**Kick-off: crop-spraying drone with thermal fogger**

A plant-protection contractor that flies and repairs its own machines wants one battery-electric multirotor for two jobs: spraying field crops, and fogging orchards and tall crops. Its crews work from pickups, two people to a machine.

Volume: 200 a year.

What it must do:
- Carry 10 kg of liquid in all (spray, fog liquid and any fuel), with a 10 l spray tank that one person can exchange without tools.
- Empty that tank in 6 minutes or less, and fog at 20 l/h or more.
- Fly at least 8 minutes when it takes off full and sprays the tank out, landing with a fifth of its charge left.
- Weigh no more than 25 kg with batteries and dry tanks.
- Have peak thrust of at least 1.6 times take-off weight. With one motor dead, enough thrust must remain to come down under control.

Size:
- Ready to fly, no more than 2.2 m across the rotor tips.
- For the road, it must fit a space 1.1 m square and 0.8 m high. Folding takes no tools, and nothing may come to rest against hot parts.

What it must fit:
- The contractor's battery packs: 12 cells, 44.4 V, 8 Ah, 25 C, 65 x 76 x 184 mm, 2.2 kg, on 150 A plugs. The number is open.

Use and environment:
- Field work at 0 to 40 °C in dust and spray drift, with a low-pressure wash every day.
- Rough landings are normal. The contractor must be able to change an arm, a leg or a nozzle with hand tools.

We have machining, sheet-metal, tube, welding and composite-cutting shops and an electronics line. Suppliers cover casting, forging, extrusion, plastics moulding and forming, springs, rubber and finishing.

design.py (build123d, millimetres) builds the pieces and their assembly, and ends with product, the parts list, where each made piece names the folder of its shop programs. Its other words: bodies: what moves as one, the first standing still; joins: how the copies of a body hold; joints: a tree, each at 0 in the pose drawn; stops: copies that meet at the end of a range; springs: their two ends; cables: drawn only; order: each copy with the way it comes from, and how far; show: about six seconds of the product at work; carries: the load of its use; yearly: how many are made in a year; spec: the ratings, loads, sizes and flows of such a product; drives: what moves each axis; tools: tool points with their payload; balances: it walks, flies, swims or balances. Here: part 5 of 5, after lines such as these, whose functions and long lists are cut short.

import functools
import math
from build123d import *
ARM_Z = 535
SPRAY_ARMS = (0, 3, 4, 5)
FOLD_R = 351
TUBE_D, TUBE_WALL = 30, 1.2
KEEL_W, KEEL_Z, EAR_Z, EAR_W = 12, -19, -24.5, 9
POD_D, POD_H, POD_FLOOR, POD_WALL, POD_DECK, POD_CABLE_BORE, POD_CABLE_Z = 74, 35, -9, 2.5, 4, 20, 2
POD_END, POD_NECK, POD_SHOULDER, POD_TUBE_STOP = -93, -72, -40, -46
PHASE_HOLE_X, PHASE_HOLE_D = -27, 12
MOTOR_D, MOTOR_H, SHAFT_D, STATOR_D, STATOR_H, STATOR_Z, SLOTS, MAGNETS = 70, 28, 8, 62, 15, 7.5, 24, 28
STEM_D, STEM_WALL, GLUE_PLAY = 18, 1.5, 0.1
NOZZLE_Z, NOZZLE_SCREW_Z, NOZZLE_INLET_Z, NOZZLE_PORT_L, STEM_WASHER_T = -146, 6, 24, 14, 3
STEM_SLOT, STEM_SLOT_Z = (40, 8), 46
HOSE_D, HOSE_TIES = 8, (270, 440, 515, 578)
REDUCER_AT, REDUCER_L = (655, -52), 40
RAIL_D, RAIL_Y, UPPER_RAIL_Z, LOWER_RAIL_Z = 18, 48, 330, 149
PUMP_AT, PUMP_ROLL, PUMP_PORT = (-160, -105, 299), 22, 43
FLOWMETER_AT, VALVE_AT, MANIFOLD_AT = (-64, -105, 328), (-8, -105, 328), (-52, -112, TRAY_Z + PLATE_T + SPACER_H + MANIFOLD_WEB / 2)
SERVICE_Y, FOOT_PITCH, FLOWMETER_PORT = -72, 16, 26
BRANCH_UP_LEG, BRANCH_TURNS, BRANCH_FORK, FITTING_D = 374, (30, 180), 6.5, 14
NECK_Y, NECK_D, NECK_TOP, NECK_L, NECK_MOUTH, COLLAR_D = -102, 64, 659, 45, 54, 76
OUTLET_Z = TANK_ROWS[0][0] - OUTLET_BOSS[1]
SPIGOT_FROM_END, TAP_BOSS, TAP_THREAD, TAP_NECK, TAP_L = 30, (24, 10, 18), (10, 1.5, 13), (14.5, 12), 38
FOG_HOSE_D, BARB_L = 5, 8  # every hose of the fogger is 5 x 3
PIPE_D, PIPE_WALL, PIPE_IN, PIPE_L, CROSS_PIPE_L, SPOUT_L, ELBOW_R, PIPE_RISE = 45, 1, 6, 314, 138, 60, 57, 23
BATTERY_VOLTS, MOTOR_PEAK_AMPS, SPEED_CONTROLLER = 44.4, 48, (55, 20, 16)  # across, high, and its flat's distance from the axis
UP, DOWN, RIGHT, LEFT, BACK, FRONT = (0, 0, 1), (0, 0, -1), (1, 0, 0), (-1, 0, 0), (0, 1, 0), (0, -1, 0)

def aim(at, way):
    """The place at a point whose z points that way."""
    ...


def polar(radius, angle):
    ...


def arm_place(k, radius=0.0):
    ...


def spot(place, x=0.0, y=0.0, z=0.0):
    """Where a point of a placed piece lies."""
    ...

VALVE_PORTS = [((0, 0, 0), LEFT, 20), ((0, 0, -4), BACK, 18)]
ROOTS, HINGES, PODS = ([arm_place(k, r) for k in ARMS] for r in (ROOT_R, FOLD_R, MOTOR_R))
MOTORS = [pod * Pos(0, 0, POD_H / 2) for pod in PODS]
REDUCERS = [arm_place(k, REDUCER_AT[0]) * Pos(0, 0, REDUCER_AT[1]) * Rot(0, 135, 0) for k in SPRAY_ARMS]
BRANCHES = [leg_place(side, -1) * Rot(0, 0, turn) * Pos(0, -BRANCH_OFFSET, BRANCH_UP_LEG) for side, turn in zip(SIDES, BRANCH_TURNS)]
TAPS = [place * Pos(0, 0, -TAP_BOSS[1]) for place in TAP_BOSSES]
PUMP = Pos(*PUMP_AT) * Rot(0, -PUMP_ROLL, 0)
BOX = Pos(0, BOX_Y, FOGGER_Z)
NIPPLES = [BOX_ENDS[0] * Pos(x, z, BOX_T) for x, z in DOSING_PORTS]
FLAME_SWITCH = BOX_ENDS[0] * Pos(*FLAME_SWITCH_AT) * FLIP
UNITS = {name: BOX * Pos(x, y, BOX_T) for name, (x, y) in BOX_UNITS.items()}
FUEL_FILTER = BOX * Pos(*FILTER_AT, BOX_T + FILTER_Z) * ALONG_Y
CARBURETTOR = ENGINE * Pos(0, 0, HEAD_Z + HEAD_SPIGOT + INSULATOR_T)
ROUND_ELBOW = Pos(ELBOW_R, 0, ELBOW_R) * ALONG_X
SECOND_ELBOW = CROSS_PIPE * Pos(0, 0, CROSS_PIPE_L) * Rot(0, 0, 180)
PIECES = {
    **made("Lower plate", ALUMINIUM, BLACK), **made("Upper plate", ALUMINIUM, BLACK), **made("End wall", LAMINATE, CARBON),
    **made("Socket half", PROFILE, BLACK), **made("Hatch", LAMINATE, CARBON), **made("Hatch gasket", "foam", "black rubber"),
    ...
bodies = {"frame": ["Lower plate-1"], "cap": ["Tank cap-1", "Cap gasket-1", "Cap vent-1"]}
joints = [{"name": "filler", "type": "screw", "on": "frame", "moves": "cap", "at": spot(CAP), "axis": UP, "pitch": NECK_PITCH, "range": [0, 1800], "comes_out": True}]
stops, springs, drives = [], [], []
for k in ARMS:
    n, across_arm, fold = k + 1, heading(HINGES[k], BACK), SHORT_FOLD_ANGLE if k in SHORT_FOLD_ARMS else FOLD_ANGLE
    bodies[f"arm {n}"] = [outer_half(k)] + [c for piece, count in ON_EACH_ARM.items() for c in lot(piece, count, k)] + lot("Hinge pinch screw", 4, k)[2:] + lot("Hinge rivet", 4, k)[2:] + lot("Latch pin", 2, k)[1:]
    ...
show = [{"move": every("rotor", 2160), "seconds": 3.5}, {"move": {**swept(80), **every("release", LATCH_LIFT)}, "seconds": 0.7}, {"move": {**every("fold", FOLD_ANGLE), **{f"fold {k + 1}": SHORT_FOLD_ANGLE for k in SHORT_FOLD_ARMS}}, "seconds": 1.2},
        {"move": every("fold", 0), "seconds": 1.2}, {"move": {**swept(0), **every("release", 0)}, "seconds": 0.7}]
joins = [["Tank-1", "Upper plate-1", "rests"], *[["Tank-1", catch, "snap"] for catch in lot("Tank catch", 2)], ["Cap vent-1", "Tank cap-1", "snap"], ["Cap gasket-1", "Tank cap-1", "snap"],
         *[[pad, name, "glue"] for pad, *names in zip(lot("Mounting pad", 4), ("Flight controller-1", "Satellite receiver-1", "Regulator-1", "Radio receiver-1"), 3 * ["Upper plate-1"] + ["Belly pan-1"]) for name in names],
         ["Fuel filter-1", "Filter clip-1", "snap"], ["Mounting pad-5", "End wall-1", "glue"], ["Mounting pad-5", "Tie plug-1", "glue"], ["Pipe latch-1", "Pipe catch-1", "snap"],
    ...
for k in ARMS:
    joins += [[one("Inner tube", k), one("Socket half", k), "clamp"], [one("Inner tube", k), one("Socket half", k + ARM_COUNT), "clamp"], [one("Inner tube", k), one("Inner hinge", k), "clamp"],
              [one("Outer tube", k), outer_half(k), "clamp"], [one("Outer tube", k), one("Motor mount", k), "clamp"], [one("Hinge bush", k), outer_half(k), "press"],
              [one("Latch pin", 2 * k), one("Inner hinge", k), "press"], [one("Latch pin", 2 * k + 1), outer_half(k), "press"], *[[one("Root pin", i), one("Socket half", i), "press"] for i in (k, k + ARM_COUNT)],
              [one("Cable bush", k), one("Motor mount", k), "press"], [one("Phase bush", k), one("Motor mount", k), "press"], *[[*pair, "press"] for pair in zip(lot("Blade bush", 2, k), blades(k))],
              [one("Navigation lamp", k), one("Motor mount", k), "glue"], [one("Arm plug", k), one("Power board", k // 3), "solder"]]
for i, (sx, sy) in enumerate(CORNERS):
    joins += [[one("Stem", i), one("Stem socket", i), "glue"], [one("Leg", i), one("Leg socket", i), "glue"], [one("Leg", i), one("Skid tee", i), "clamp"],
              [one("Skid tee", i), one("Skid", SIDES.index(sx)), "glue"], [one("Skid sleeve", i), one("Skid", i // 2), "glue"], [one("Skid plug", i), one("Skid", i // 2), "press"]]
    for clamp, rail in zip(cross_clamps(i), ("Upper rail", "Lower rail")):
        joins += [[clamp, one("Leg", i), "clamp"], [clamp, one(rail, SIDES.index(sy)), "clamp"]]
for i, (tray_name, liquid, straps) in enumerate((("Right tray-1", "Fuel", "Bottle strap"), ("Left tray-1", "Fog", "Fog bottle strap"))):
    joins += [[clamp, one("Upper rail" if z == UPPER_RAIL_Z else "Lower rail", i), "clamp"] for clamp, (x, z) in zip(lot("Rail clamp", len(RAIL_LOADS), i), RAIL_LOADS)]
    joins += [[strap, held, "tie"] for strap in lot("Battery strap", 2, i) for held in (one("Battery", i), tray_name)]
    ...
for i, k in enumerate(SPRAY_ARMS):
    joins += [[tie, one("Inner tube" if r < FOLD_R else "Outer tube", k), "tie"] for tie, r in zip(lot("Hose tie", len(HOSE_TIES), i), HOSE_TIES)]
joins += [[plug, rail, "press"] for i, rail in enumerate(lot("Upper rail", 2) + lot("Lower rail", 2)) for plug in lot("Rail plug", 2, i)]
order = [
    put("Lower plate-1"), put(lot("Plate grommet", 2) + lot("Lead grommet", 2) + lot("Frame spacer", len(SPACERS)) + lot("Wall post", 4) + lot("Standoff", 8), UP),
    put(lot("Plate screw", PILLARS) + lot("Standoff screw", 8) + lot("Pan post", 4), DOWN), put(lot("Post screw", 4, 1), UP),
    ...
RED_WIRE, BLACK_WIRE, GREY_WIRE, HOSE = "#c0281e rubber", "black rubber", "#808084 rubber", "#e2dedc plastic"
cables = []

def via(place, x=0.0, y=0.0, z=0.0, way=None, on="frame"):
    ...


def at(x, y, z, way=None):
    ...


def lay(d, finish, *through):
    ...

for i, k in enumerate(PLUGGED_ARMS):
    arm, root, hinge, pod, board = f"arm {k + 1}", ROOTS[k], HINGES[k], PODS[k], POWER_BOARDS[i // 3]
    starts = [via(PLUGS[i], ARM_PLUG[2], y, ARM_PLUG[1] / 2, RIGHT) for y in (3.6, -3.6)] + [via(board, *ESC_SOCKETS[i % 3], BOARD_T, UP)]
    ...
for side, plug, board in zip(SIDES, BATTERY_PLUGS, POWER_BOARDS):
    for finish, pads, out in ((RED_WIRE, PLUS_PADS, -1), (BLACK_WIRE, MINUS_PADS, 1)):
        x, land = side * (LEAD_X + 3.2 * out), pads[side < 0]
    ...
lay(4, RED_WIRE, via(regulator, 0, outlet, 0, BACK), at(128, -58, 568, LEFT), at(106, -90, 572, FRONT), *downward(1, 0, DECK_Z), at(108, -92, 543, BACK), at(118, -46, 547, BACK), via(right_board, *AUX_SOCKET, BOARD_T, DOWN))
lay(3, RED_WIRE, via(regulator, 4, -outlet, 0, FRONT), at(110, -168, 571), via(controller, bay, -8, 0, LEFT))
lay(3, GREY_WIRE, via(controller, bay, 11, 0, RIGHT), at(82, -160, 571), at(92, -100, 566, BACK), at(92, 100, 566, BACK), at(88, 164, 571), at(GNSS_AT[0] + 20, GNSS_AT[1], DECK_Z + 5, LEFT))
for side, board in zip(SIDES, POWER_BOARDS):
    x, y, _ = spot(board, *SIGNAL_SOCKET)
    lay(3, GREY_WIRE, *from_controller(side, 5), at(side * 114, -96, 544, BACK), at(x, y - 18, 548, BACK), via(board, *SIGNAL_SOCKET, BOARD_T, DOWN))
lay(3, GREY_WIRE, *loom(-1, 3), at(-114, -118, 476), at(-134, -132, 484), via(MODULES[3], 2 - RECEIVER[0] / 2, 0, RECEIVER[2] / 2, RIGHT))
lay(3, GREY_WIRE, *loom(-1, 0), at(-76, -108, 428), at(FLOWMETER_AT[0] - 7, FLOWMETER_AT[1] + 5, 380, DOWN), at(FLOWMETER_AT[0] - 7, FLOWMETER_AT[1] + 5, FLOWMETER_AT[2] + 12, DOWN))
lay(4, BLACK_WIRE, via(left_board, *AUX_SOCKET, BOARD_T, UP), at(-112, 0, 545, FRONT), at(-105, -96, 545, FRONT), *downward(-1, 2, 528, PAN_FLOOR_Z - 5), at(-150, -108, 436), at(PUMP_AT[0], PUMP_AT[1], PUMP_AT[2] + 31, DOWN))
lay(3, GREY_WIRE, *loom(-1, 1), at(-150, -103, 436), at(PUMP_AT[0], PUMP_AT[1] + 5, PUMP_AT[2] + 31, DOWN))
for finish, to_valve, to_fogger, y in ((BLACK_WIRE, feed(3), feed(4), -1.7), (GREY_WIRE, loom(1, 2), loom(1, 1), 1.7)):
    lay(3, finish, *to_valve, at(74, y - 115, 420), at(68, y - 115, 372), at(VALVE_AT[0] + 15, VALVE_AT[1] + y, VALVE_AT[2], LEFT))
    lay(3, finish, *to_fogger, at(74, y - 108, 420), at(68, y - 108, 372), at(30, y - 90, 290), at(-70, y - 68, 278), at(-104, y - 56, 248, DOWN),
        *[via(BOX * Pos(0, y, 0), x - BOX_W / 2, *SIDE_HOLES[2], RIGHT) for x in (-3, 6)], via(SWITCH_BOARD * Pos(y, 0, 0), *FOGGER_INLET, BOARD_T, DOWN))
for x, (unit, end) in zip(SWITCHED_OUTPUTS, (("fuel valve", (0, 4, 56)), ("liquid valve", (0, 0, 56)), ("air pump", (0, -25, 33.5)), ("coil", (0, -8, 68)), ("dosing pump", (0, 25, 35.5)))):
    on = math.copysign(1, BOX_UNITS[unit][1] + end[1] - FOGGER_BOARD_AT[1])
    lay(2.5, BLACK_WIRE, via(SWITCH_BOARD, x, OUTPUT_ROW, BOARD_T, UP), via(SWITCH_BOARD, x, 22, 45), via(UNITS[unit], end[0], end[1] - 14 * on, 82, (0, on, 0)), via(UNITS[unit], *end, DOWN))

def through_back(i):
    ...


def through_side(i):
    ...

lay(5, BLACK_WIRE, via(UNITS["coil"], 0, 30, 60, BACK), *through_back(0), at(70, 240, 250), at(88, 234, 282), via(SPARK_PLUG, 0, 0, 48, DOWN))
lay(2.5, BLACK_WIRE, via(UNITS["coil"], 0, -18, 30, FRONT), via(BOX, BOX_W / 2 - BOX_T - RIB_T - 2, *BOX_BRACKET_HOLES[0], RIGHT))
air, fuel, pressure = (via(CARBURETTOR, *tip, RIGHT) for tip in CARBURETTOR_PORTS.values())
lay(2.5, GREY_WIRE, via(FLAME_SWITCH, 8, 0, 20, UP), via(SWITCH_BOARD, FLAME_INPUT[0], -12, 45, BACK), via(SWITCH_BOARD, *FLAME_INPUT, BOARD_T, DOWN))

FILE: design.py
for run in ([via(UNITS["air pump"], 0, 20, 21.5, BACK), via(BOX, 11, 119, 28), *through_back(1), at(50, 261, 206, RIGHT), air],
            [via(FLAME_SWITCH, 0, 0, 20 + BARB_L, UP), via(BOX, -26, 50, 70, BACK), *through_back(3), at(20, 268, 228, RIGHT), pressure],
            [via(TAPS[0], 0, 0, -TAP_L, DOWN), at(-266, -150, 240), at(-226, -128, 180), at(-160, -92, 170), *through_side(0), via(UNITS["fuel valve"], -20, 0, 24, RIGHT)],
            [via(UNITS["fuel valve"], 20, 0, 24, RIGHT), via(BOX, 4, -100, 24, BACK), via(FUEL_FILTER, 0, 0, -18, UP)],
            [via(FUEL_FILTER, 0, 0, 18, UP), via(BOX, 7, 2, 28), via(BOX, -12, 52, 15), via(BOX, -24, 100, 34), *through_back(2), at(20, 266, 214, RIGHT), fuel],
            [via(TAPS[1], 0, 0, -TAP_L, DOWN), at(-153, 126, 122, RIGHT), at(-122, 118, 160), *through_side(1), via(UNITS["liquid valve"], -20, 0, 24, RIGHT)],
            [via(UNITS["liquid valve"], 20, 0, 24, RIGHT), via(BOX, -6, 25, 44, FRONT), via(UNITS["dosing pump"], -46, 4, 42, FRONT), via(UNITS["dosing pump"], -26, -22, 24, RIGHT)],
            *[[via(UNITS["dosing pump"], x, -22, 52, UP), *over, via(nipple, 0, 0, -6 - BARB_L, UP)] for x, nipple, over in zip((10, -10), NIPPLES, ([], [via(BOX, 22, -96, 72)]))]):
    lay(FOG_HOSE_D, HOSE, *run)

# The spray line: strainer, pump, flowmeter, valve, manifold, a branch on each side, and the four arms
manifold, (valve_in, valve_out) = Pos(*MANIFOLD_AT), [Pos(*VALVE_AT) * aim(start, way) * Pos(0, 0, length) for start, way, length in VALVE_PORTS]
lay(10, HOSE, at(0, 0, OUTLET_Z - 36, DOWN), at(-45, 0, 292, LEFT), at(-215, -2, 292, LEFT), at(-270, -58, 276, (0, -1, -0.2)), at(-232, -104, 271, (1, -0.1, 0.25)), via(PUMP, -PUMP_PORT, 0, 0, RIGHT))
lay(HOSE_D, HOSE, via(PUMP, PUMP_PORT, 0, 0, RIGHT), via(Pos(*FLOWMETER_AT), -FLOWMETER_PORT, 0, 0, RIGHT))
lay(HOSE_D, HOSE, via(Pos(*FLOWMETER_AT), FLOWMETER_PORT, 0, 0, RIGHT), via(valve_in, way=DOWN))
lay(HOSE_D, HOSE, via(valve_out, way=UP), at(-12, -RAIL_Y, 315, BACK), at(-31, -14, 343), at(-50, -RAIL_Y, 371, FRONT), via(manifold, 0, 21, 0, FRONT))
lay(HOSE_D, HOSE, via(manifold, 21, 0, 0, RIGHT), at(72, -76, 337, RIGHT), at(140, -78, 333), at(194, -110, 309, RIGHT), at(222, -107, 339, (-0.2, 0.2, 1)), via(BRANCHES[0], 0, 0, -22, UP))
lay(HOSE_D, HOSE, via(manifold, -21, 0, 0, LEFT), at(-122, -122, 350), at(-182, -124, 326, LEFT), via(BRANCHES[1], 0, 0, -22, UP))
for k, reducer in zip(SPRAY_ARMS, REDUCERS):
    arm, place, under = f"arm {k + 1}", arm_place(k), -(TUBE_D + HOSE_D) / 2 - 0.3
    branch = via(BRANCHES[k in (3, 4)], 0, BRANCH_FORK if k % 3 == 0 else -BRANCH_FORK, 22, UP)
    rise = [at(math.copysign(222, spot(HINGES[k])[0]), -72, 446)] if k % 3 == 0 else []
    lay(HOSE_D, HOSE, branch, *rise, via(place, 222, 0, -58), via(place, HOSE_TIES[0], 0, under, RIGHT), via(place, FOLD_R - 45, 0, -31), via(place, FOLD_R, 0, -42, RIGHT), via(place, FOLD_R + 48, 0, -31, None, arm),
        *[via(place, r, 0, under, RIGHT, arm) for r in HOSE_TIES[1:]], via(PODS[k], POD_END, 0, EAR_Z - HOSE_D * 0.65, None, arm), via(reducer, 0, 0, -REDUCER_L / 2, UP, arm))
    lay(6, HOSE, via(reducer, 0, 0, REDUCER_L / 2, UP, arm), via(PODS[k], -STEM_D / 2, 0, NOZZLE_Z + STEM_SLOT_Z + 6, (1, 0, -1.4), arm), *[via(PODS[k], 0, 0, NOZZLE_Z + NOZZLE_INLET_Z + z, DOWN, arm) for z in (3, -NOZZLE_PORT_L)])

# Three phases from each speed controller to its motor
for k, pod in enumerate(PODS):
    for x, y in (polar(2.5, angle) for angle in (60, 180, 300)):
        rise = [via(pod, PHASE_HOLE_X + x, y, z, UP, f"arm {k + 1}") for z in (POD_H / 2 - POD_DECK, POD_H / 2 + STATOR_Z - 2)]
        lay(3.5, BLACK_WIRE, via(pod, -SPEED_CONTROLLER[2], y, 3 + x, LEFT, f"arm {k + 1}"), *rise)

product = {
    "name": "Six-rotor crop sprayer with thermal fogger",
    "yearly": 200,
    "pieces": PIECES,
    "bodies": bodies,
    "joins": joins,
    "joints": joints,
    "stops": stops,
    "springs": springs,
    "drives": drives,
    "tools": [{"on": "Tank-1", "at": [0, 0, ARM_Z], "payload_kg": 10}],
    "balances": True,
    "carries": [{"on": ["Tank-1"], "newtons": 100}],
    "cables": cables,
    "order": order,
    "show": show,
    "spec": {"grams": 21000,
             "volts": BATTERY_VOLTS,
             "hot": {"Chamber-1": 850, "Resonator-1": 650, "Mixing tube-1": 500},
             "loads": [{"in": "Tank-1", "bar": 0.05},  # the tank is vented, and bears only the head of its liquid
                       {"on": "Motor mount-1", "newtons": 100, "way": UP, "at": spot(MOTORS[0])}],  # a rotor's thrust at 6000 rpm
             "flows": [{"of": "water", "bar": 0.05, "in": [0, NECK_Y, NECK_TOP - 10], "out": [0, 0, OUTLET_Z - 34], "bore": 7},
                       {"of": "air", "bar": 0.3, "in": spot(CARBURETTOR, z=36), "out": spot(SECOND_ELBOW * ROUND_ELBOW, z=SPOUT_L - 2), "bore": 10}]},
}
